# Lockable front bezel for a 1U rack server

**Who and why**
Server owners in shared rooms want drives and rack screws hidden and casual hands kept off. They need a removable, vented front cover with a key lock.

**Targets**
- 30,000 a year; a middle-priced product.
- At most 42 mm ahead of the rack ears; at most 250 g.
- Air for a 300 W host at 15 K rise, at no more than 3 m/s mean through the openings.
- No opening passes a 6 mm rod.
- Goes on with at most 40 N; comes off forwards, rack running, without tools. Hand controls need at most 15 N.
- Unlocked, it holds a 50 N pull; locked, a 100 N tug at each end. Controls survive a 100 N thumb.
- Off and on weekly for five years, at 5 to 35 °C.
- Cannot go on upside down.
- Dark grey; nothing over 1 mm proud of the face. Lies flat on its back when off.
- Combustible parts over 1 g: UL 94 V-0.

**What it fits**
- EIA-310 1U panel outline, 482.6 x 43.66 mm. Hole columns are 465.1 mm apart, outer holes 31.75 mm apart.
- Rack screws: M5 or 10-32 pan heads (9.5 x 3.7 mm) or M6 (12 mm across), in any hole.
- Drive handles stand 15 mm ahead of the ears, within the middle 410 x 38 mm.
- Two steel tabs, 1.5 mm thick, stand 12.7 mm forward of the ears, 430 ± 0.3 mm apart inside. They are centred in height, 29 mm wide on the right and 31 mm on the left. Each has a central window 11 mm wide, from the ear out to 6.4 mm.

**Who makes it**
An enclosure firm with sheet metal, machining, moulding, die casting, extrusion and finishing, and the usual suppliers of springs, hardware, locks and cut materials.

# The design

## What the host leaves free

All heights run forward from the ears. Drive handles take the first 15 mm over the middle 410 x 38 mm, so anything behind the grille lives ahead of that. Only the two tabs can hold the bezel.

The host needs 300 / (1.2 × 1005 × 15) = 0.0166 m³/s of air. At 3 m/s that is 55 cm² of clear opening.

The worst pull is 100 N at each end, locked. The worst push is a 100 N thumb on a control.

A plastic front also moves against the steel host. Over 430 mm, 0.1% shrinkage scatter gives 0.43 mm, 15 K gives about 0.41 mm and the host adds 0.3 mm: 1.14 mm in all.

## Main choices

| Question | Option | Outcome |
|---|---|---|
| Hold on the tabs | Springy arm moulded on the front | There is room for 17 mm of arm. At 2 mm thick and 3 mm deflection the strain is 1.5 × 2 × 3 / 17² = 3.1%, too much every week. At 1 mm thick, 100 N acting 2.5 mm off its middle gives 250 / 1.7 ≈ 150 MPa. |
| | Rigid hook on a pivot, with a steel spring | **Chosen**: the plastic need not flex |
| Locking | Lock at one end | The other end can still be released |
| | Two locks | Two bought locks and two turns of a key |
| | One lock and a bar to both ends | **Chosen** |
| Grille | Steel mesh in a frame | Another tool, piece and joint |
| | Moulded with the walls | **Chosen** |
| Location | Close fit on both tabs | Cannot take 1.14 mm |
| | One tab locates, the other floats | **Chosen** |

## A hook that a pull draws shut

Each end has a rocking button: a 20 x 30 mm cap flush with a 13° slope, a pivot 14.8 mm outboard of the cap's middle, and a hook 13.5 mm behind the pivot. The hook enters the window from outboard and reaches 0.5 mm past the tab's inner face. That face lies directly behind the pivot, so the load normally acts outboard of it and closes the hook.

On the left the tab may lie 1 mm further in. At worst the load then sits on the hook's tip, 0.5 mm on the wrong side: 100 × 0.5 = 50 N mm of opening torque. The spring's 97 N mm still holds it.

Pressing rocks the button 14°. The tip moves out 3.3 mm and clears a nominal tab by 1.3 mm.

The return spring has 0.7 mm wire, 7 mm outside diameter and four active coils: 70,000 × 0.7⁴ / (8 × 6.3³ × 4) = 2.1 N/mm. Squeezed from 13 to 9 mm it gives 8.4 N. The thumb feels 8.4 × 11.5 / 14.8 = 6.5 N at first and about 11 N at the stop.

The hook's leg has a web about 10 x 2.45 mm between two ribs. Ignoring the ribs, with 100 N at the very tip, 4.4 mm off the web's middle, the stress is 440 / 10 + 100 / 24.5 = 48 MPa. PC-ABS yields at about 55.

## One key for both ends

A steel bar, 8 x 1.2 mm and 386 mm long, runs behind the middle of the grille. The lock's crank pin, at 3.5 mm radius, slides it 2 × 3.5 × sin 45° = 4.9 mm in a quarter turn.

Each button carries a peg 22.8 mm inboard of its pivot. Unlocked, the left peg faces a window in the bar and the right one passes the bar's tip. Locked, steel lies 0.4 mm under both: the buttons rock about 1° and the hooks move about 0.2 mm.

A 100 N thumb puts 100 × 14.8 / 22.8 = 65 N on a peg. The bar spans 4.5 mm between rails there, with a 3 mm web at its weakest: 65 × 4.5 / 4 / 0.72 = 102 MPa. Spring steel carries that easily; a plastic strip of this thickness would yield.

## Air through a wall that carries load

Cells are 4.6 mm across flats, at 5.6 x 6.1 mm pitch. Of these, 404 are open, with 17.1 mm² each at the narrow back, or 69 cm². Ribs, flattened edge cells and the lock's ring leave about 63 cm², or 2.6 m/s. Without the 26 cells that open over the latch plates it is 2.8 m/s.

Fifteen more cells are blind, in threes, to cover screw bosses. Half cells carry the pattern into the long edges and are closed behind, so the walls stay whole. Cross ribs brace those walls and guide the bar.

## Fit on one tab, float on the other

A plate behind each button shuts in its pivots and takes the tab's edges through a funnel that gathers 2.5 mm each way. The right channel leaves 0.15 mm each way across the rack, the left 1 mm. Together they allow 1.15 mm against the 1.14 mm needed.

The channels are 29.3 and 31.3 mm wide. Upside down, the 31 mm tab jams in the narrow funnel with the bezel about 10 mm out.

Foam cushions under the plates press on the tabs. They take up the hook's 0.4 mm of play and start the bezel outwards on release.

## Pieces and processes

| Piece | Material | Process | What it asks of the shape |
|---|---|---|---|
| Shell | PC-ABS V0, coloured through | Injection moulding, straight pull | 1° draft; flat grille back where cell pins meet the core; cored bosses |
| Button, 2 | PC-ABS V0 | Injection moulding | Parting through the pivots; a window over the hook, so no slide |
| Guide and floating plates | PC-ABS V0, black | Injection moulding | All holes along the pull; they differ only in their channels |
| Cushion, 4 | Firm self-adhesive foam | Kiss-cut | One thickness |
| Spring, 2 | Stainless 304 | Coiled | Closed ends |
| Lock bar | Spring steel, 1.2 mm | Blanked and pierced | Webs wider than the sheet is thick |
| Lock clip | Spring steel, 1.5 mm | Blanked, pierced, tumbled | Flat, rounded corners |

At 30,000 a year, moulds and press tools are worth their cost. The wafer lock (12 mm face, quarter turn) and nine 2.9 x 8 mm thread-forming screws are bought.

## Building it from behind

1. Put the lock in from the front, slide its clip on and screw it down.
2. With the shell face down, lay in the buttons, then the springs.
3. Lower the bar over the crank pin and slide it 2.1 mm sideways under two lips.
4. Stick the cushions to the plates, fit the plates and drive eight screws.

## Against the brief

| Target | Verdict |
|---|---|
| Panel outline | Met by calculation: 479.6 x 43 mm. At 482 x 43.5 mm, growth and play on the tabs would carry the left tip about 1.1 mm past its line and a long wall about 0.2 mm. As made, the left tip reaches at worst 239.8 + 0.9 (growth) + 0.2 (play) + 0.3 (host) = 241.2 of 241.3 mm, and a long wall 21.5 + 0.2 + 0.07 = 21.77 of 21.83 mm. Both ends are alike |
| 42 mm deep | Met: 37 mm, plus 0.4 mm of latch play |
| 250 g | Met by estimate, about 200 g; to be weighed |
| Air, 3 m/s | Met by calculation: 2.6 to 2.8 m/s |
| 6 mm rod | Met: 4.6 mm cells; notches at the ears 5 mm, or 5.4 mm with latch play |
| Push-on, 40 N | To be tested; estimate 30 N |
| Control, 15 N | Buttons met by calculation: 11 N at the cap's middle. The key's force isn't shown; it needs the lock maker's turning torque |
| Off forwards, no tools | To be tested at the left end |
| 50 N and 100 N pulls | To be tested; hook's leg about 48 MPa |
| 100 N thumb | To be tested; bar 102 MPa, button's gussets 15 MPa, feet 6 MPa |
| Weekly use, five years | To be tested |
| 5 to 35 °C | Not shown: 1.15 mm of play against 1.14 mm needed, on an assumed 0.1% scatter. Shrinkage must be measured on the chosen grade; if it scatters more, the left channel and the hook's travel must grow |
| Not upside down | Met |
| Dark grey, flush | Met: caps and lock lie flush |
| Lies flat | Met: it lies on its four feet, and the hooks end 0.3 mm inside them |
| V-0 | Met for all plastic parts over 1 g, if the grade is rated V-0 at 0.75 mm: the thinnest walls are about 0.8 mm |
| Drive handles | Not shown with tolerances: ribs and plates end at exactly 15 mm, which leaves nothing for scatter or bow when the bezel is pushed home. They must end higher, unless the handles prove shorter. With its tab 1 mm out, a pressed left button's gussets clear the outer edge of their room by about 0.35 mm, or 0.2 mm with pivot play; still to be checked under the thumb |
| M5 and 10-32 heads | Met: the notches for M6 clear them in any hole |
| M6 heads | Met by calculation in any hole, up to 4.6 mm high |
| 30,000 a year | Met by the processes chosen |
| Middle price | Not costed; prices for tools, lock and pieces are still to be had |

An M6 head in an outer hole reaches 21.9 mm from the middle, beyond the bezel's own 21.5 mm edge. In any hole it reaches 238.6 mm along the rack, where the end wall begins at 237.8 mm. So the long and end walls are notched through round all six holes, 5 mm high: that clears a 4.6 mm head and, with 0.4 mm of latch play, still stops a 6 mm rod.

Four feet, 3.9 x 2 mm each, are left standing on the ears. A 100 N thumb puts 92 N on the nearer two: 92 / 15.5 = 6 MPa. They stand nearer the middle than the cap's long edges do, so a thumb out there can rock the bezel on them; that is still to be tested. If it does, the notches in the end walls must narrow, so that the feet reach further out. In the button, the same thumb acts 8 mm from the root of two gussets, 1.4 mm thick and 10.7 mm deep: 100 × 8 / 53 = 15 MPa.

The left end is the other weak spot. With its tab 1 mm out, the pressed hook clears by 0.3 mm, and pivot play can take half of that. The tabs should be measured before tooling.

Pushed on while locked, the bezel stops on its hooks. I estimate that they spring over near 190 N an end, still to be tested.

design.py (build123d, millimetres) builds the pieces and their assembly, and ends with product, the parts list, where each made piece names the folder of its shop programs. Its other words: bodies: what moves as one, the first standing still; joins: how the copies of a body hold; joints: a tree, each at 0 in the pose drawn; holds_by: the pair that keeps a setting, or hand, or load; stops: copies that meet at the end of a range; loops: pins that close a linkage; springs: their two ends; order: each copy with the way it comes from, and how far; show: about six seconds of the product at work; along: threaded on before the wire is fixed; part_of: the larger machine; yearly: how many are made in a year; spec: the ratings, loads, sizes and flows of such a product; tools: tool points with their payload.

FILE: design.py
"""1U rack front bezel, lying on its open back: a honeycomb shell, two rocker latches, and a key lock that bars both."""
from functools import cache
from math import cos, dist, radians, sin, tan

from build123d import *


# Shell; its grain and the slight rounding of the cells' rims are left off
LENGTH, WIDTH, DEPTH = 479.6, 43, 37  # within the panel's 482.6 x 43.66 by the worst growth and play
CREASE_X, CROWN, SLOPE = 171, 1.5, 13  # the crowned grille breaks into a slope at each end
DRAFT, END_DRAFT, RIB_DRAFT, EDGE_R, TIP_R = 1, 5, 0.5, 0.5, 1.2
FOOT, FOOT_H = 3, 0.8  # the tips bear on the host's ears, the long walls stand clear
CELL, COLUMN, ROW, COLUMNS, ROWS = 4.6, 5.6, 6.1, 65, 7  # across flats, the two pitches, the counts
NOTCH_Z = 30.5  # where the half cells end in the long walls
BLIND_DEPTH = 2  # three cells stay blind over each boss
SKIN = 0.9  # the least wall: the outermost cells are flattened to leave it
WALL, RIB, INSIDE_R, GRILLE_Z = 2, 1.4, 0.8, 32.5  # the grille's back is flat
PAD, PAD_Z = 6.5, 31.2  # what closes a blind cell or a half cell from behind
BULKHEADS, END_BULKHEAD_X = (7 * COLUMN, 19 * COLUMN), 183.3  # cross ribs, each side of the middle
LIP_X, LIP, SHUT_DRAFT = 12 * COLUMN, 1.8, 3  # two lips reach behind the lock bar
PLAY, SLIP = 0.3, 0.05  # in moulded running fits, and between metal faces

# EIA-310 ear holes: each takes an M5 or 10-32 pan head (9.5 x 3.7) or an M6 head (12 x 4.6)
RACK_HOLE_X, RACK_HOLE_Y, POCKET_L, POCKET_W, POCKET_H = 465.1 / 2, 31.75 / 2, 16, 12, 5  # pockets through the walls, with feet left between
# The host's drive handles may stand this far ahead of its ears, over the middle 410
HOST_ROOM = 15

# The host's keepers, to its maker's own sizes: two steel tabs 430 apart inside and 12.7 high, with a window 11 wide up to 6.4
KEEPER_T, OVERLAP = 1.5, 2
RIGHT_KEEPER_W, LEFT_KEEPER_W = 29, 31  # unequal, so that the bezel goes on one way up only
FLOAT = 1  # the right keeper locates; the left may lie this far off, for shrinkage and warmth

# Thread-forming screws and their bosses
SCREW_D, SCREW_L, HEAD_D, HEAD_H, RECESS_W, POINT = 2.9, 8, 5.5, 2.4, 0.7, 1.1
BOSS_D, PILOT_D, PILOT_L, CLEAR_D, WELL_D = 5.8, 2.4, 7, 3.2, 6.4
INNER_BOSS, OUTER_BOSS = ((30 + 1 / 3) * COLUMN, 2 * ROW, 24.5), (224, 13.2, 14.5)
CLIP_BOSS_X, CLIP_Z = (23 + 2 / 3) * COLUMN, 26

# Button
BUTTON_X, OPENING_L, OPENING_W, GAP = 200.2, 21, 31, 0.5
INNER_R, OUTER_R = 2.5, 4.5  # the corners toward the tip are rounder
RELIEF = 14  # the opening flares inward, so that the cap can rock
PIVOT_X, PIVOT_Z, PIVOT_D, PIVOT_L, ROCK = 215, 19.5, 4.5, 23, 14
YOKE_W, YOKE_BACK, YOKE_DROP, WINDOW_X, GUSSET = 16, 9, 5.5, -3.5, 40  # two cheeks join cap, trunnions and hook
GUSSET_RISE = 1.2  # keeps a pressed button clear of the drive handles
HOOK_W, HOOK_DROP, HOOK_LAND, HOOK_T, RAMP_R = 10, 13.5, 0.5, 2.7, 18
TAIL_X = 187.5  # two tails under the slope set the cap flush
PEG_X, PEG_L, PEG_W, PEG_GAP, PEG_LEAD = 192.2, 3.5, 2.8, 0.4, 0.5  # the peg meets the lock bar
SPRING_X, SEAT_Z, SEAT_DEPTH, SPIGOT_H = 203.5, 25, 1, 2
SPRING_D, WIRE, COILS, SPRING_FREE = 7, 0.7, 4, 13

# Guide plates
PLATE_X0, PLATE_X1, PLATE_W, PLATE_R = 164.5, 229, 38, 2
FLANGE_H, SOCKET_TAPER = 5.5, 10
BEARING_X0, BEARING_X1, BEARING_T = -4.2, 5.5, 3.5
MOUTH_Z, LEAD_IN, FUNNEL = 0.3, 2.5, 35
CUSHION_L, CUSHION_T = 6, 4  # firm foam, which a keeper's nose squeezes by a third, with about 3 N

# Lock: a bought unit, drawn unlocked and without its wafers, inner stops and key
LOCK_X, LOCK_Y, LOCK_FACE_D, LOCK_RING_D, LOCK_EDGE_R = 27 * COLUMN, 2 * ROW, 12, 15, 0.9
KEYWAY_L, KEYWAY_W, WARD_D, WARD_X = 5.2, 1.6, 1, 1
CAP_H, LOCK_HEAD_H, BARREL_D, BARREL_L, PLUG_D, GROOVE_AF, KEY_DEPTH = 1.2, 1.6, 10, 10, 7.5, 8.5, 12
THROW, CRANK_H, PIN_D, PIN_L, KEY_TURN = 3.5, 1.5, 2.5, 2.5, 90
TIE_W, CRADLE_Y = 8, 2.5
CLIP_T, CLIP_W, CLIP_TAIL, FORK_ROOT = 1.5, 13.1, 4.5, 3

# Lock bar
STRIP, STRIP_R, BAR_Z = 1.2, 0.8, 19.5
BAR_W, BAR_PLAY, BAR_END_X, FLAG_L, FLAG_Y = 8, 0.4, 198, 9, 14
BAR_WINDOW_X, BAR_WINDOW_L, BAR_WINDOW_W = 191.7, 6.6, 4.4  # room for the shell's shrinkage and warmth

CAP_X, PLATE_Z = BUTTON_X - PIVOT_X, HOST_ROOM + WALL
HOOK_TIP, HOOK_THROAT = KEEPER_T - OVERLAP, KEEPER_T + FLOAT + 4 * SLIP  # the keeper's inner face lies under the pivot
HOOK_END, HOOK_BACK = PIVOT_Z - MOUTH_Z, HOOK_THROAT + HOOK_T
BEARING_Y, CAP_RIB_Y = (YOKE_W + PLAY) / 2, (YOKE_W - RIB - PLAY) / 2
CUSHION_Y, CHANNEL_Y = BEARING_Y + (CUSHION_T + PLAY) / 2, BEARING_Y + CUSHION_T + PLAY
SPRING_Z = PLATE_Z - SEAT_DEPTH
SPRING_L, SPIGOT_D = SEAT_Z - SPRING_Z, SPRING_D - 2 * WIRE - 2 * PLAY
PLATE_BOSSES = [(x, side * y, z) for x, y, z in (INNER_BOSS, OUTER_BOSS) for side in (1, -1)]
BOSSES = [(end * x, y, z) for end in (1, -1) for x, y, z in PLATE_BOSSES] + [(CLIP_BOSS_X, LOCK_Y, CLIP_Z)]
BAR_TRAVEL, BAR_ASIDE, BAR_WAY_Z = 2 * THROW * sin(radians(KEY_TURN / 2)), LIP + PLAY, BAR_Z + STRIP + PLAY
PIN_X, PIN_Y = -BAR_TRAVEL / 2, -THROW * cos(radians(KEY_TURN / 2))  # the lock's crank pin, unlocked
FLAG_X, BAR_TIP_X = LOCK_X + PIN_X, BAR_WINDOW_X - BAR_WINDOW_L / 2
BAR_CORNERS = [(-BAR_END_X, -BAR_W / 2), (BAR_TIP_X, -BAR_W / 2), (BAR_TIP_X, BAR_W / 2),
               (FLAG_X + FLAG_L / 2, BAR_W / 2), (FLAG_X + FLAG_L / 2, FLAG_Y), (FLAG_X - FLAG_L / 2, FLAG_Y),
               (FLAG_X - FLAG_L / 2, BAR_W / 2), (-BAR_END_X, BAR_W / 2)]
SLOT_W, SLOT_ENDS = PIN_D + PLAY, [(FLAG_X, LOCK_Y + PIN_Y - BAR_ASIDE), (FLAG_X, LOCK_Y + PIN_Y + PLAY)]
CLIP_HOLE_X, FORK_Y = CLIP_BOSS_X - LOCK_X, GROOVE_AF / 2 + 2 * SLIP
FORK_END = BARREL_D / 2 + PLAY
CLIP_SIDE = [(CLIP_HOLE_X - CLIP_TAIL, CLIP_W / 2), (BARREL_D / 2, CLIP_W / 2), (BARREL_D / 2, FORK_Y),
             (-FORK_ROOT, FORK_Y), (-FORK_END, FORK_Y + FORK_ROOT - FORK_END)]
CLIP_CORNERS = [(x, -y) for x, y in CLIP_SIDE] + CLIP_SIDE[::-1]
ENDS = [Rot(0, 0, 0), Rot(0, 0, 180)]
UP, DOWN = (Align.CENTER, Align.CENTER, Align.MIN), (Align.CENTER, Align.CENTER, Align.MAX)


def face_z(x):
    """Height of the shell's front face."""
    return DEPTH - CROWN * min(abs(x) / CREASE_X, 1) ** 2 - max(abs(x) - CREASE_X, 0) * tan(radians(SLOPE))


LOCK_Z = face_z(LOCK_X)
SLOPE_PLANE = Plane(Location((BUTTON_X, 0, face_z(BUTTON_X)), (0, SLOPE, 0)))
CAP_PLANE = Plane(Pos(-PIVOT_X, 0, -PIVOT_Z) * SLOPE_PLANE.location)  # the same slope, from the button's pivot
YOKE_TOPS = [Plane(Rot(0, angle, 0) * CAP_PLANE.location).offset(-WALL - PLAY) for angle in (0, ROCK)]  # clear of it, let go and pressed


def hang(top, bottom, taper=DRAFT, mode=Mode.ADD):
    """Extrudes the last sketch from top down to bottom, narrowing as it goes."""
    add(extrude(amount=top - bottom, taper=taper, mode=Mode.PRIVATE).mirror(Plane.XY.offset(top / 2)), mode=mode)


def span(x0, x1, width, y=0, mode=Mode.ADD):
    """A rectangle from x0 to x1 in the open sketch."""
    with Locations(((x0 + x1) / 2, y)):
        Rectangle(x1 - x0, width, mode=mode)


def pair(x0, x1, y0, y1):
    """Two rectangles in the open sketch, from y0 to y1 on each side of the middle."""
    for side in (1, -1):
        span(x0, x1, y1 - y0, side * (y0 + y1) / 2)


def cross(across):
    """Two crossed ribs on the spring's axis, in the open sketch."""
    with Locations((SPRING_X - PIVOT_X, 0)):
        Rectangle(across, RIB)
        Rectangle(RIB, across)


def button_outline(length, inset):
    with BuildSketch() as outline:
        Rectangle(length - 2 * inset, OPENING_W - 2 * inset)
        fillet(outline.vertices().group_by(Axis.X)[0], max(INNER_R - inset, INSIDE_R + EDGE_R))
        fillet(outline.vertices().group_by(Axis.X)[-1], OUTER_R - inset)
    return outline.sketch


def body(wall=0):
    """The bezel as a solid; with wall, the room inside it."""
    sink = wall / cos(radians(SLOPE))
    crease, foot = (CREASE_X, DEPTH - CROWN - sink), LENGTH / 2 - wall
    tip = foot - (face_z(foot) - sink) * tan(radians(END_DRAFT))
    end = [crease, (tip, face_z(tip) - sink), (foot, 0)]
    with BuildPart() as solid:
        with BuildSketch():
            Rectangle(LENGTH + 2 * WALL, WIDTH - 2 * wall)
        extrude(amount=GRILLE_Z if wall else DEPTH + WALL, taper=DRAFT)
        with BuildSketch(Plane.XZ) as side:
            with BuildLine():
                Polyline(*end, *[(-x, z) for x, z in end[::-1]])
                ThreePointArc((-CREASE_X, crease[1]), (0, DEPTH - sink), crease)
            make_face()
            fillet(side.vertices().group_by(Axis.Y)[1], TIP_R)
        extrude(amount=WIDTH, both=True, mode=Mode.INTERSECT)
    return solid.part


def end_edges(part):
    """The edges along both slopes and down the four corners."""
    middles = [(edge, edge.center()) for edge in part.edges()]
    return [edge for edge, at in middles if abs(at.X) > BUTTON_X and abs(at.Y) > WIDTH / 2 - 1.5 * WALL and at.Z > WALL]


def cell_places():
    """Centres of the open cells, the blind ones and the half cells in the long walls; the lock takes the place of three."""
    grids = [GridLocations(2 * COLUMN, ROW, COLUMNS // 2 + more, ROWS + more) for more in (0, 1)]
    places = [(p.position.X, p.position.Y) for grid in grids for p in grid.local_locations]
    places = [p for p in places if dist(p, (LOCK_X, LOCK_Y)) > ROW + SLIP]
    blind = [p for p in places if any(dist(p, boss[:2]) < CELL for boss in BOSSES)]
    half = [p for p in places if abs(p[1]) > WIDTH / 2 - WALL]
    return [p for p in places if p not in blind + half], blind, half


@cache
def cell(floor, row):
    """One cell as a solid, from the face down to floor; in the outermost row it is flattened to leave a skin."""
    with BuildPart() as pin:
        with BuildSketch():
            with Locations((0, row)):
                RegularPolygon(CELL / 2, 6, major_radius=False)
            if floor != NOTCH_Z:
                Rectangle(2 * CELL, WIDTH - 2 * (DEPTH * tan(radians(DRAFT)) + SKIN), mode=Mode.INTERSECT)
        hang(DEPTH + SLIP, floor)
    return pin.part


def honeycomb():
    """The open cells end at the grille's back; the four beside the lock are cut short by its ring."""
    open_cells, blind, half = cell_places()
    floors = [(x, y, min(GRILLE_Z, face_z(abs(x) + CELL) - WALL)) for x, y in open_cells]
    floors += [(x, y, face_z(x) - BLIND_DEPTH) for x, y in blind] + [(x, y, NOTCH_Z) for x, y in half]
    with BuildPart() as cells:
        add([Pos(x, 0) * cell(z, y) for x, y, z in floors])
        with Locations((LOCK_X, LOCK_Y, CLIP_Z)):
            Cone(LOCK_RING_D / 2, LOCK_RING_D / 2 - DEPTH * tan(radians(DRAFT)), DEPTH, align=UP, mode=Mode.SUBTRACT)
    return cells.part


def recesses():
    """What else is sunk in from the front."""
    with BuildPart() as sunk:
        # The lock's head lies flush in a counterbore
        for d, z in ((BARREL_D, CLIP_Z), (LOCK_FACE_D, LOCK_Z - CAP_H - LOCK_HEAD_H)):
            with Locations((LOCK_X, LOCK_Y, z)):
                Cone((d + PLAY) / 2, (d + PLAY) / 2 + DEPTH * tan(radians(RIB_DRAFT)), DEPTH, align=UP)
        # The broken rims of the buttons' openings
        with BuildSketch(*[Plane(end * SLOPE_PLANE.offset(-EDGE_R).location) for end in ENDS]):
            add(button_outline(OPENING_L / cos(radians(SLOPE)), 0))
        extrude(amount=WALL, taper=-45)
        # A way through one cell to the face of each lip
        high = GRILLE_Z - BAR_Z + PLAY
        with Locations(*[(x, -ROW / 2, BAR_Z - PLAY / 2) for x in (LIP_X, -LIP_X)]):
            Cone((CELL - PLAY) / 2 - high * tan(radians(SHUT_DRAFT)), (CELL - PLAY) / 2, high, align=UP)
    return sunk.part


def pads(places, bottom):
    """What closes the cells at these places from behind."""
    with BuildPart() as closed:
        with BuildSketch():
            with Locations(*places):
                RegularPolygon(PAD / 2, 6, major_radius=False)
        hang(GRILLE_Z, bottom)
    return closed.part


def ribs():
    # All that stands inside the shell
    _, blind, half = cell_places()
    with BuildPart() as inside:
        # Bulkheads brace the long walls; the lock bar drops into their notches and slides sideways under the lips
        with BuildSketch():
            for x in BULKHEADS:
                with GridLocations(2 * x, 0, 2, 1):
                    Rectangle(RIB, WIDTH)
        hang(GRILLE_Z, HOST_ROOM, RIB_DRAFT)
        with BuildSketch(Plane.XY.offset(HOST_ROOM)):
            span(-CREASE_X, CREASE_X, BAR_W + BAR_ASIDE + 2 * BAR_PLAY, BAR_ASIDE / 2)
        extrude(amount=BAR_WAY_Z - HOST_ROOM, taper=DRAFT, mode=Mode.SUBTRACT)
        with BuildSketch():
            with Locations(*[(x, LIP - BAR_W / 2) for x in (LIP_X, -LIP_X)]):
                Rectangle(RIB, WIDTH / 2, align=(Align.CENTER, Align.MAX))
        hang(GRILLE_Z, HOST_ROOM, RIB_DRAFT)
        # The last bulkheads clear the guide plates' flanges; their tongues keep the bar on its rails
        for width, z in ((WIDTH, PLATE_Z + FLANGE_H + PLAY), (BAR_W, BAR_WAY_Z)):
            with BuildSketch():
                with GridLocations(2 * END_BULKHEAD_X, 0, 2, 1):
                    Rectangle(RIB, width)
            hang(GRILLE_Z, z, RIB_DRAFT)
        # Saddles keep the trunnions down in the guide plate's bearings
        with BuildSketch():
            with GridLocations(2 * PIVOT_X, 2 * (BEARING_Y + PLAY) + RIB, 2, 2):
                Rectangle(PIVOT_D + 2 * RIB, RIB)
        hang(face_z(PIVOT_X), PIVOT_Z, RIB_DRAFT)
        with Locations((PIVOT_X, 0, PIVOT_Z), (-PIVOT_X, 0, PIVOT_Z)):
            Cylinder((PIVOT_D + PLAY) / 2, PIVOT_L, rotation=(90, 0, 0), mode=Mode.SUBTRACT)
        # Floors of the blind cells, and screw bosses
        add(pads(blind, PAD_Z))
        lean = tan(radians(RIB_DRAFT))
        for x, y, z in BOSSES:
            with Locations((x, y, z)):
                Cone(BOSS_D / 2, BOSS_D / 2 + (face_z(x) - z) * lean, face_z(x) - z, align=UP)
        # Seat of the lock: a collar tied to the wall, and a cradle that backs the clip
        with BuildSketch():
            with Locations((LOCK_X, LOCK_Y)):
                Circle(LOCK_RING_D / 2 - PLAY)
                Rectangle(TIE_W, LOCK_RING_D, align=(Align.CENTER, Align.MIN))
        hang(DEPTH, PAD_Z, RIB_DRAFT)
        with BuildSketch():
            with Locations((LOCK_X, LOCK_Y)):
                Circle(LOCK_RING_D / 2 - PLAY)
            split(bisect_by=Plane.XZ.offset(-LOCK_Y - CRADLE_Y))
        hang(DEPTH, CLIP_Z + PLAY, RIB_DRAFT)
        # Backs of the half cells, which keep the long walls closed
        add(pads(half, NOTCH_Z - RIB))
    return inside.part


@cache
def outside():
    """The solid bezel with all that is sunk into its front."""
    with BuildPart() as front:
        add(body())
        add(recesses(), mode=Mode.SUBTRACT)
        add(honeycomb(), mode=Mode.SUBTRACT)
        fillet(end_edges(front), EDGE_R)
    return front.part


@cache
def hollow():
    """The room behind the walls, with the buttons' openings, the rack screws' pockets and the relief of the rim."""
    with BuildPart() as opening:
        with BuildSketch(SLOPE_PLANE.offset(-WALL)):
            add(button_outline(OPENING_L / cos(radians(SLOPE)), -WALL * tan(radians(RELIEF))))
        extrude(amount=WALL, taper=RELIEF)
    with BuildPart() as room:
        add(body(WALL))
        add(ribs(), mode=Mode.SUBTRACT)
        fillet(end_edges(room), EDGE_R)
        add([end * opening.part for end in ENDS])
        # The bosses' pilots run on into the wall, to leave room under the screws' tips
        with Locations(*BOSSES):
            Cone(PILOT_D / 2, PILOT_D / 2 - PILOT_L * tan(radians(RIB_DRAFT)), PILOT_L, align=UP)
        with BuildSketch():
            with GridLocations(2 * RACK_HOLE_X, RACK_HOLE_Y, 2, 3):
                Rectangle(POCKET_L, POCKET_W)
        extrude(amount=POCKET_H, taper=SHUT_DRAFT)
        Box(LENGTH - 2 * FOOT, 3 * WIDTH, FOOT_H, align=UP)
    return room.part


def make_shell():
    with BuildPart() as shell:
        add(outside())
        add(hollow(), mode=Mode.SUBTRACT)
    return shell.part


def hook_window():
    """The room over the hook's holding face."""
    lean = 2 * HOOK_DROP * tan(radians(DRAFT))
    with BuildPart() as window:
        with BuildSketch():
            span(WINDOW_X - lean, HOOK_THROAT + lean, HOOK_W + 2 * lean + 2 * PLAY)
        hang(HOOK_DROP, -HOOK_DROP)
        fillet(window.edges().filter_by(Axis.Y).group_by(Axis.Z)[0], EDGE_R)
    return window.part


def under_cap():
    """Pressed, the cap's skirt lands flat on the guide plate, and a notch in it clears the lock bar."""
    with BuildPart() as room:
        with BuildSketch(Plane(Rot(0, ROCK, 0) * Plane.YZ.offset(CAP_X - WALL).location)):
            with Locations((0, BAR_WAY_Z - PIVOT_Z)):
                Trapezoid(BAR_W + 2 * RIB, YOKE_DROP, 90 - 2 * SHUT_DRAFT, align=(Align.CENTER, Align.MAX))
        extrude(amount=-WIDTH)
        with Locations(Rot(0, ROCK, 0) * Pos(0, 0, PLATE_Z - PIVOT_Z)):
            Box(3 * WIDTH, 3 * WIDTH, DEPTH, align=DOWN)
        split(bisect_by=Plane.XY)
    return room.part


def cap_room():
    """The cap's hollow, less two ribs that carry the yoke's cheeks through to the far wall."""
    with BuildPart() as room:
        with BuildSketch():
            with Locations((CAP_X, 0)):
                add(button_outline(OPENING_L, GAP + WALL))
        extrude(amount=DEPTH - PIVOT_Z, taper=DRAFT)
        split(bisect_by=CAP_PLANE.offset(-WALL), keep=Keep.BOTTOM)
        fillet(room.faces().filter_by(CAP_PLANE).edges(), INSIDE_R)
        with BuildSketch():
            pair(CAP_X - OPENING_L / 2, CAP_X + OPENING_L / 2, CAP_RIB_Y - RIB / 2, CAP_RIB_Y + RIB / 2)
        hang(face_z(BUTTON_X - OPENING_L / 2) - PIVOT_Z, 0, RIB_DRAFT, Mode.SUBTRACT)
    return room.part

def make_button():
    """A rocker about the y axis. The hook holds outboard of the pivot, so a pull on the bezel draws it further in."""
    high, peg_x = DEPTH - PIVOT_Z, PEG_X - PIVOT_X
    with BuildPart() as button:
        # Yoke, whose cheeks run on down both sides of the hook's leg
        with BuildSketch() as yoke:
            span(CAP_X + OPENING_L / 2 - GAP - WALL, HOOK_BACK, YOKE_W)
            pair(0, YOKE_BACK, HOOK_W / 2, YOKE_W / 2)
        hang(0, -YOKE_DROP)
        extrude(yoke.sketch, amount=high, taper=DRAFT)
        with BuildSketch():
            span(HOOK_TIP - HOOK_DROP * tan(radians(DRAFT)), HOOK_BACK, HOOK_W + PLAY)
            pair(HOOK_THROAT + EDGE_R, YOKE_BACK, HOOK_W / 2, YOKE_W / 2)
        hang(0, -HOOK_END)
        fillet([e for e in button.edges().filter_by(Axis.Y) if dist((e.center().X, e.center().Z), (HOOK_THROAT, -YOKE_DROP)) < RIB], RIB)
        for top in YOKE_TOPS:
            split(bisect_by=top, keep=Keep.BOTTOM)
        # The ramp runs out to the funnel's mouth; it is blunt there and steep at the tip, for an even push
        nose, tip = (KEEPER_T + LEAD_IN, -HOOK_END), (HOOK_TIP, -HOOK_DROP - HOOK_LAND)
        with BuildSketch(Plane.XZ):
            with BuildLine():
                RadiusArc(nose, tip, RAMP_R)
                Polyline(tip, (WINDOW_X, tip[1]), (WINDOW_X, -HOOK_END), nose)
            make_face()
            Polygon((HOOK_BACK + EDGE_R, -HOOK_END), (YOKE_BACK, -HOOK_END), (YOKE_BACK, -YOKE_DROP), align=None)
        extrude(amount=YOKE_W, both=True, mode=Mode.SUBTRACT)
        # Trunnions
        Cylinder(PIVOT_D / 2, PIVOT_L, rotation=(90, 0, 0))
        add(hook_window(), mode=Mode.SUBTRACT)
        # Tails
        with BuildSketch():
            pair(TAIL_X - PIVOT_X, CAP_X - OPENING_L / 2 + WALL, CAP_RIB_Y - WALL / 2, CAP_RIB_Y + WALL / 2)
        extrude(amount=high, taper=DRAFT)
        split(bisect_by=CAP_PLANE.offset(-WALL), keep=Keep.BOTTOM)
        # Cap, flush with the slope
        with BuildSketch():
            with Locations((CAP_X, 0)):
                add(button_outline(OPENING_L, GAP))
        extrude(amount=high, taper=DRAFT)
        split(bisect_by=CAP_PLANE, keep=Keep.BOTTOM)
        fillet(button.faces().filter_by(CAP_PLANE).sort_by(SortBy.AREA)[-1].edges(), EDGE_R)
        add(cap_room(), mode=Mode.SUBTRACT)
        add(under_cap(), mode=Mode.SUBTRACT)
        # Gussets deepen the cap's ribs where they meet the yoke
        with BuildPart(mode=Mode.PRIVATE) as gussets:
            with BuildSketch():
                pair(CAP_X - OPENING_L / 2 + WALL, WINDOW_X - WALL, CAP_RIB_Y - RIB / 2, CAP_RIB_Y + RIB / 2)
            hang(face_z(BUTTON_X - OPENING_L / 2) - PIVOT_Z, -YOKE_DROP, RIB_DRAFT)
            split(bisect_by=CAP_PLANE.offset(-WALL / 2), keep=Keep.BOTTOM)
            split(bisect_by=Plane(Location((CAP_X + OPENING_L / 2 - GAP - WALL, 0, GUSSET_RISE - YOKE_DROP), (0, GUSSET, 0))))
        add(gussets.part)
        # Peg, whose chamfers lead the lock bar under it from either side
        with BuildSketch():
            span(peg_x - PEG_L / 2, peg_x + PEG_L / 2, PEG_W)
        hang(face_z(PEG_X) - PIVOT_Z - WALL / 2, BAR_Z + STRIP + PEG_GAP - PIVOT_Z)
        chamfer(button.edges(Select.LAST).filter_by(Axis.Y).group_by(Axis.Z)[0], PEG_LEAD)
        # Crossed ribs seat and centre the spring
        for across, z in ((SPRING_D, SEAT_Z), (SPIGOT_D, SEAT_Z - SPIGOT_H)):
            with BuildSketch():
                cross(across)
            hang(face_z(SPRING_X) - PIVOT_Z - WALL / 2, z - PIVOT_Z)
    return button.part


def screw_wells():
    """The hollows of the guide plate's two stand-offs."""
    high = INNER_BOSS[2] - PLATE_Z
    with BuildPart() as wells:
        with Locations(*[(x - PIVOT_X, y, -WALL) for x, y, _ in PLATE_BOSSES[:2]]):
            Cone(WELL_D / 2 + high * tan(radians(DRAFT)), WELL_D / 2, high, align=UP)
    return wells.part


def plate_sinks():
    """Two tapered sockets, which centre the guide plate on the outer bosses, and the spring's seat."""
    deep, r = PLATE_Z - OUTER_BOSS[2], BOSS_D / 2 + SLIP
    with BuildPart() as sinks:
        with Locations(*[(x - PIVOT_X, y, -deep) for x, y, _ in PLATE_BOSSES[2:]]):
            Cone(r, r + deep * tan(radians(SOCKET_TAPER)), deep, align=UP)
        with BuildSketch():
            span(SPRING_X - PIVOT_X - SPRING_D / 2 - PLAY, WINDOW_X, SPRING_D + 2 * PLAY)
        hang(0, -SEAT_DEPTH, SHUT_DRAFT)
    return sinks.part


def guide_plate(keeper_w, play):
    """Shuts in trunnions, spring and lock bar, and takes a keeper with that play each way. Its origin lies under the pivot."""
    x0, x1 = PLATE_X0 - PIVOT_X, PLATE_X1 - PIVOT_X
    pivot, mouth, reach = PIVOT_Z - PLATE_Z, MOUTH_Z - PLATE_Z, LEAD_IN + SKIN
    with BuildPart() as plate:
        with BuildSketch() as outline:
            span(x0, x1, PLATE_W)
            fillet(outline.vertices(), PLATE_R)
        hang(0, -WALL)
        # Bearings for the trunnions
        with BuildSketch():
            pair(BEARING_X0, BEARING_X1, BEARING_Y, BEARING_Y + BEARING_T)
        extrude(amount=pivot, taper=DRAFT)
        with Locations((0, 0, pivot)):
            Cylinder((PIVOT_D + PLAY) / 2, PIVOT_L + WALL, rotation=(90, 0, 0), mode=Mode.SUBTRACT)
        # Flanges carry the thumb's force
        with BuildSketch():
            pair(x0 + PLATE_R, KEEPER_T, PLATE_W / 2 - WALL, PLATE_W / 2)
        extrude(amount=FLANGE_H, taper=DRAFT)
        # Rails back the lock bar beside the peg, and kerbs guide it
        with BuildSketch():
            pair(x0 + PLATE_R, BAR_END_X - PIVOT_X, BAR_WINDOW_W / 2, (BAR_W + BAR_PLAY) / 2 + EDGE_R / 2)
        extrude(amount=BAR_Z - PLATE_Z, taper=DRAFT)
        with BuildSketch():
            pair(x0 + PLATE_R, END_BULKHEAD_X - PIVOT_X, (BAR_W + BAR_PLAY) / 2 - SLIP, (BAR_W + BAR_PLAY) / 2 + RIB)
        extrude(amount=BAR_WAY_Z - PLATE_Z, taper=DRAFT)
        # Cups round the outer bosses, tied to two channels that take the keeper's edges through a funnel
        with BuildSketch():
            with Locations(*[(x - PIVOT_X, y) for x, y, _ in PLATE_BOSSES[2:]]):
                Circle(WELL_D / 2 + RIB)
            pair(0, OUTER_BOSS[0] - PIVOT_X, CHANNEL_Y + PLAY, OUTER_BOSS[1] + WELL_D / 2 + SKIN)
        hang(-WALL, OUTER_BOSS[2] - WALL - PLATE_Z)
        with BuildSketch():
            pair(-reach, KEEPER_T + reach, CHANNEL_Y, keeper_w / 2 + reach)
        hang(-WALL, mouth, RIB_DRAFT)
        drafted = (HOST_ROOM - MOUTH_Z) * tan(radians(RIB_DRAFT))
        with BuildSketch(Plane.XY.offset(mouth)):
            span(-play - drafted, KEEPER_T + play + drafted, keeper_w + PLAY + 2 * drafted)
        extrude(amount=HOST_ROOM - MOUTH_Z, taper=RIB_DRAFT, mode=Mode.SUBTRACT)
        with BuildSketch(Plane.XY.offset(mouth)):
            span(-LEAD_IN, KEEPER_T + LEAD_IN, keeper_w + 2 * LEAD_IN)
        extrude(amount=LEAD_IN / tan(radians(FUNNEL)), taper=FUNNEL, mode=Mode.SUBTRACT)
        add(plate_sinks(), mode=Mode.SUBTRACT)
        # The spring's spigot
        with BuildSketch(Plane.XY.offset(-SEAT_DEPTH)):
            cross(SPIGOT_D)
        extrude(amount=SPIGOT_H, taper=DRAFT)
        # Stand-offs reach up to the bosses behind the grille
        with BuildSketch():
            with Locations(*[(x - PIVOT_X, y) for x, y, _ in PLATE_BOSSES[:2]]):
                Circle(WELL_D / 2 + RIB + PLAY)
            pair(x0 + PLATE_R + PLAY, INNER_BOSS[0] - PIVOT_X + WELL_D / 2, INNER_BOSS[1], PLATE_W / 2 - WALL / 2)
        extrude(amount=INNER_BOSS[2] - PLATE_Z, taper=DRAFT)
        add(screw_wells(), mode=Mode.SUBTRACT)
        # Ways for the yoke, the peg and the screws
        with BuildSketch():
            span(CAP_X + OPENING_L / 2 - WALL - SKIN, YOKE_BACK + (pivot + WALL) * tan(radians(ROCK)) + GAP, 2 * BEARING_Y)
            pair(CAP_X - WALL, 0, CAP_RIB_Y - RIB, BEARING_Y)
            with Locations((BAR_WINDOW_X - PIVOT_X, 0)):
                RectangleRounded(BAR_WINDOW_L, BAR_WINDOW_W - PLAY, EDGE_R)
        extrude(amount=-WALL, mode=Mode.SUBTRACT)
        with Locations(*[(x - PIVOT_X, y, z - PLATE_Z) for x, y, z in PLATE_BOSSES]):
            Hole(CLEAR_D / 2, WALL)
    return plate.part


def make_guide_plate():
    return guide_plate(RIGHT_KEEPER_W, PLAY / 2)


def make_floating_plate():
    return guide_plate(LEFT_KEEPER_W, FLOAT)


def make_cushion():
    """Bears on the keeper's nose: it holds the bezel against its hooks, and pushes it off when they let go."""
    with BuildPart() as cushion:
        with BuildSketch():
            RectangleRounded(CUSHION_L, CUSHION_T, EDGE_R)
        extrude(amount=CUSHION_T)
    return cushion.part


def make_lock_bar():
    """Unlocked, the left peg stands over a window and the right one beyond the bar's tip; locked, both stand over steel."""
    with BuildPart() as bar:
        with BuildSketch():
            fillet(Polygon(*BAR_CORNERS, align=None).vertices(), STRIP_R)
            with Locations((-BAR_WINDOW_X, 0)):
                RectangleRounded(BAR_WINDOW_L, BAR_WINDOW_W, STRIP / 2, mode=Mode.SUBTRACT)
            SlotCenterPoint((Vector(SLOT_ENDS[0]) + SLOT_ENDS[1]) / 2, SLOT_ENDS[1], SLOT_W, mode=Mode.SUBTRACT)
        extrude(amount=STRIP)
    return bar.part


def make_lock_clip():
    """A fork in the grooves of the lock's barrel keeps it from turning and from being pulled out."""
    with BuildPart() as clip:
        with BuildSketch():
            fillet(Polygon(*CLIP_CORNERS, align=None).vertices(), STRIP_R)
            with Locations((CLIP_HOLE_X, 0)):
                Circle(CLEAR_D / 2, mode=Mode.SUBTRACT)
        extrude(amount=CLIP_T)
    return clip.part


def make_lock_housing():
    """The lock's origin is the middle of its face."""
    with BuildPart() as housing:
        with Locations((0, 0, -CAP_H)):
            Cylinder(LOCK_FACE_D / 2, LOCK_HEAD_H, align=DOWN)
            Cylinder(BARREL_D / 2, LOCK_HEAD_H + BARREL_L, align=DOWN)
        with Locations((0, 0, CLIP_Z - LOCK_Z)):
            with GridLocations(0, GROOVE_AF + WALL, 1, 2):
                Box(BARREL_D, WALL, CLIP_T + 2 * SLIP, align=DOWN, mode=Mode.SUBTRACT)
        Hole(PLUG_D / 2 + SLIP)
    return housing.part


def make_lock_plug():
    rear = CAP_H + LOCK_HEAD_H + BARREL_L + SLIP
    with BuildPart() as plug:
        Cylinder(LOCK_FACE_D / 2, CAP_H - SLIP, align=DOWN)
        fillet(plug.edges().sort_by(Axis.Z)[-1], LOCK_EDGE_R)
        Cylinder(PLUG_D / 2, rear, align=DOWN)
        # Crank and its pin
        with Locations((0, 0, -rear)):
            Cylinder(BARREL_D / 2, CRANK_H, align=DOWN)
        with Locations((PIN_X, PIN_Y, -rear - CRANK_H)):
            Cylinder(PIN_D / 2, PIN_L, align=DOWN)
        # Warded keyway
        with BuildSketch():
            Rectangle(KEYWAY_L, KEYWAY_W)
            with Locations((-WARD_X, KEYWAY_W / 2), (WARD_X, -KEYWAY_W / 2)):
                Circle(WARD_D / 2, mode=Mode.SUBTRACT)
        extrude(amount=-KEY_DEPTH, mode=Mode.SUBTRACT)
    return plug.part


def make_spring():
    with BuildPart() as spring:
        Cylinder(SPRING_D / 2, SPRING_L, align=UP)
        Hole(SPRING_D / 2 - WIRE)
    return spring.part


def make_screw():
    with BuildPart() as screw:
        Cylinder(HEAD_D / 2, HEAD_H, align=UP)
        fillet(screw.edges().sort_by(Axis.Z)[-1], HEAD_H / 2)
        with Locations((0, 0, HEAD_H)):
            for turn in (0, 90):
                Box(SCREW_D, RECESS_W, HEAD_H - RECESS_W, rotation=(0, 0, turn), align=DOWN, mode=Mode.SUBTRACT)
        Cylinder(SCREW_D / 2, SCREW_L, align=DOWN)
        chamfer(screw.edges().sort_by(Axis.Z)[0], POINT)
    return screw.part


if __name__ == "__main__":
    button, cushion, spring, screw = make_button(), make_cushion(), make_spring(), make_screw()
    assembly = Compound(children=[
        Location() * make_shell(),  # Shell-1
        *[end * Pos(PIVOT_X, 0, PIVOT_Z) * button for end in ENDS],  # Button
        ENDS[0] * Pos(PIVOT_X, 0, PLATE_Z) * make_guide_plate(),  # Guide plate-1
        ENDS[1] * Pos(PIVOT_X, 0, PLATE_Z) * make_floating_plate(),  # Floating plate-1
        *[end * Pos(PIVOT_X + KEEPER_T / 2, y, HOST_ROOM - CUSHION_T) * cushion for end in ENDS for y in (CUSHION_Y, -CUSHION_Y)],  # Cushion
        *[end * Pos(SPRING_X, 0, SPRING_Z) * spring for end in ENDS],  # Spring
        Pos(0, 0, BAR_Z) * make_lock_bar(),  # Lock bar-1
        Pos(LOCK_X, LOCK_Y, LOCK_Z) * make_lock_housing(),  # Lock housing-1
        Pos(LOCK_X, LOCK_Y, LOCK_Z) * make_lock_plug(),  # Lock plug-1
        Pos(LOCK_X, LOCK_Y, CLIP_Z - CLIP_T) * make_lock_clip(),  # Lock clip-1
        *[Location((x, y, z - (CLIP_T if x == CLIP_BOSS_X else WALL)), (180, 0, 0)) * screw for x, y, z in BOSSES],  # Screw
    ])

LOCK = {"bought": "wafer cylinder lock 10 x 13, face 12, quarter turn, eccentric pin, clip fixing, two keys", "material": "zinc die-cast", "finish": "#3c4044 paint"}
GREY = "#484c51 plastic"
BEHIND = {"from": [0, 0, -1], "travel": DEPTH}
SIDES = [("right", 1, 1), ("left", 2, -1)]
PLATES = ["Guide plate-1", "Floating plate-1"]
product = {
    "name": "1U server front bezel with key lock",
    "yearly": 30000,
    "part_of": "1U rack server",
    "pieces": {
        "Shell": {"folder": "shell", "material": "PC-ABS V0", "finish": GREY},
        "Button": {"folder": "button", "material": "PC-ABS V0", "finish": GREY},
        "Guide plate": {"folder": "guide_plate", "material": "PC-ABS V0", "finish": "black plastic"},
        "Floating plate": {"folder": "floating_plate", "material": "PC-ABS V0", "finish": "black plastic"},
        "Cushion": {"folder": "cushion", "material": "foam", "finish": "black foam"},
        "Spring": {"folder": "spring", "material": "stainless steel 304", "finish": "stainless steel"},
        "Lock bar": {"folder": "lock_bar", "material": "spring steel", "finish": "blackened steel"},
        "Lock clip": {"folder": "lock_clip", "material": "spring steel", "finish": "blackened steel"},
        "Lock housing": {**LOCK, "grams": 3},
        "Lock plug": {**LOCK, "grams": 5},
        "Screw": {"bought": f"TAPPING {SCREW_D}x{SCREW_L}"},
    },
    "bodies": {"shell": ["Shell-1"], "right button": ["Button-1"], "left button": ["Button-2"], "plug": ["Lock plug-1"], "bar": ["Lock bar-1"]},
    "joins": [[f"Cushion-{n + 1}", PLATES[n // 2], "glue"] for n in range(4)],  # self-adhesive
    "joints": [
        # The latches rock only with the key at 0; at KEY_TURN the bar stops them within a degree or two
        *[{"name": f"{side} latch", "type": "hinge", "on": "shell", "moves": f"{side} button", "at": [s * PIVOT_X, 0, PIVOT_Z],
           "axis": [0, -s, 0], "range": [0, ROCK]} for side, n, s in SIDES],
        {"name": "key", "type": "hinge", "on": "shell", "moves": "plug", "at": [LOCK_X, LOCK_Y, LOCK_Z], "axis": [0, 0, 1],
         "range": [0, KEY_TURN], "holds_by": ["Lock plug-1", "Lock housing-1"]},
        # The bar has no stops of its own: the lock's quarter turn ends its travel.
        {"name": "bolt", "type": "slide", "on": "shell", "moves": "bar", "at": [0, 0, BAR_Z], "axis": [1, 0, 0], "range": [0, BAR_TRAVEL]},
    ],
    "loops": [{"between": ["bar", "plug"], "type": "slot", "at": [FLAG_X, LOCK_Y + PIN_Y, BAR_Z + STRIP / 2], "axis": [0, 0, 1], "along": [0, 1, 0]}],
    "stops": [
        *[{"joint": f"{side} latch", "at": 0, "between": [f"Button-{n}", "Shell-1"]} for side, n, s in SIDES],
        *[{"joint": f"{side} latch", "at": ROCK, "between": [f"Button-{n}", PLATES[n - 1]]} for side, n, s in SIDES],
    ],
    "springs": [{"copy": f"Spring-{n}", "from": ["shell", [s * SPRING_X, 0, SPRING_Z]], "to": [f"{side} button", [s * SPRING_X, 0, SEAT_Z]]} for side, n, s in SIDES],
    "order": [
        {"put": ["Shell-1"]},
        {"put": ["Lock housing-1", "Lock plug-1"], "from": [0, 0, 1], "travel": DEPTH},
        {"put": ["Lock clip-1"], "path": [[-LOCK_RING_D, 0, 0], [0, 0, -DEPTH]]},
        {"put": ["Screw-9"], **BEHIND},
        {"put": ["Button-1", "Button-2"], **BEHIND},
        {"put": ["Spring-1", "Spring-2"], **BEHIND},
        {"put": ["Lock bar-1"], "path": [[0, BAR_ASIDE, 0], [0, 0, -DEPTH]]},
        *[{"group": f"{side} plate", "steps": [{"put": [PLATES[n - 1]]}, {"put": [f"Cushion-{2 * n - 1}", f"Cushion-{2 * n}"], **BEHIND}]} for side, n, s in SIDES],
        *[{"put": [f"@{side} plate"], **BEHIND} for side, n, s in SIDES],
        {"put": [f"Screw-{n}" for n in range(1, 9)], **BEHIND},
    ],
    "show": [
        {"move": {"key": KEY_TURN}, "seconds": 1.5},
        {"move": {"key": 0}, "seconds": 1.5},
        {"move": {"right latch": ROCK, "left latch": ROCK}, "seconds": 1.5},
        {"move": {"right latch": 0, "left latch": 0}, "seconds": 1.5},
    ],
    # The bezel has no ears: it mates only with its host's own keepers.
    "spec": {
        "size": [LENGTH, WIDTH, DEPTH],
        "grams": 200,
        "swap": {"pull": [0, 0, 1], "grip": "Shell-1", "release": "right latch", "tools": False},
        # The watts are the host's, whose fans draw the air; the bezel takes none.
        "air": {"in": [0, 0, 1], "watts": 300, "rise": 15},
        "work": [{"drive": "key", "by": "finger", "out": "bolt", "travel": BAR_TRAVEL, "newtons": 5}],
        # A tug of 100 N at each end of the locked bezel, and a thumb's brief full force on each button
        "loads": [
            *[{"on": f"Button-{n}", "newtons": 100, "way": [0, 0, -1], "at": [s * (PIVOT_X + KEEPER_T / 2), 0, PIVOT_Z - HOOK_DROP]} for side, n, s in SIDES],
            *[{"on": f"Button-{n}", "newtons": 100, "way": [0, 0, -1], "at": [s * BUTTON_X, 0, face_z(BUTTON_X)]} for side, n, s in SIDES],
        ],
    },
}
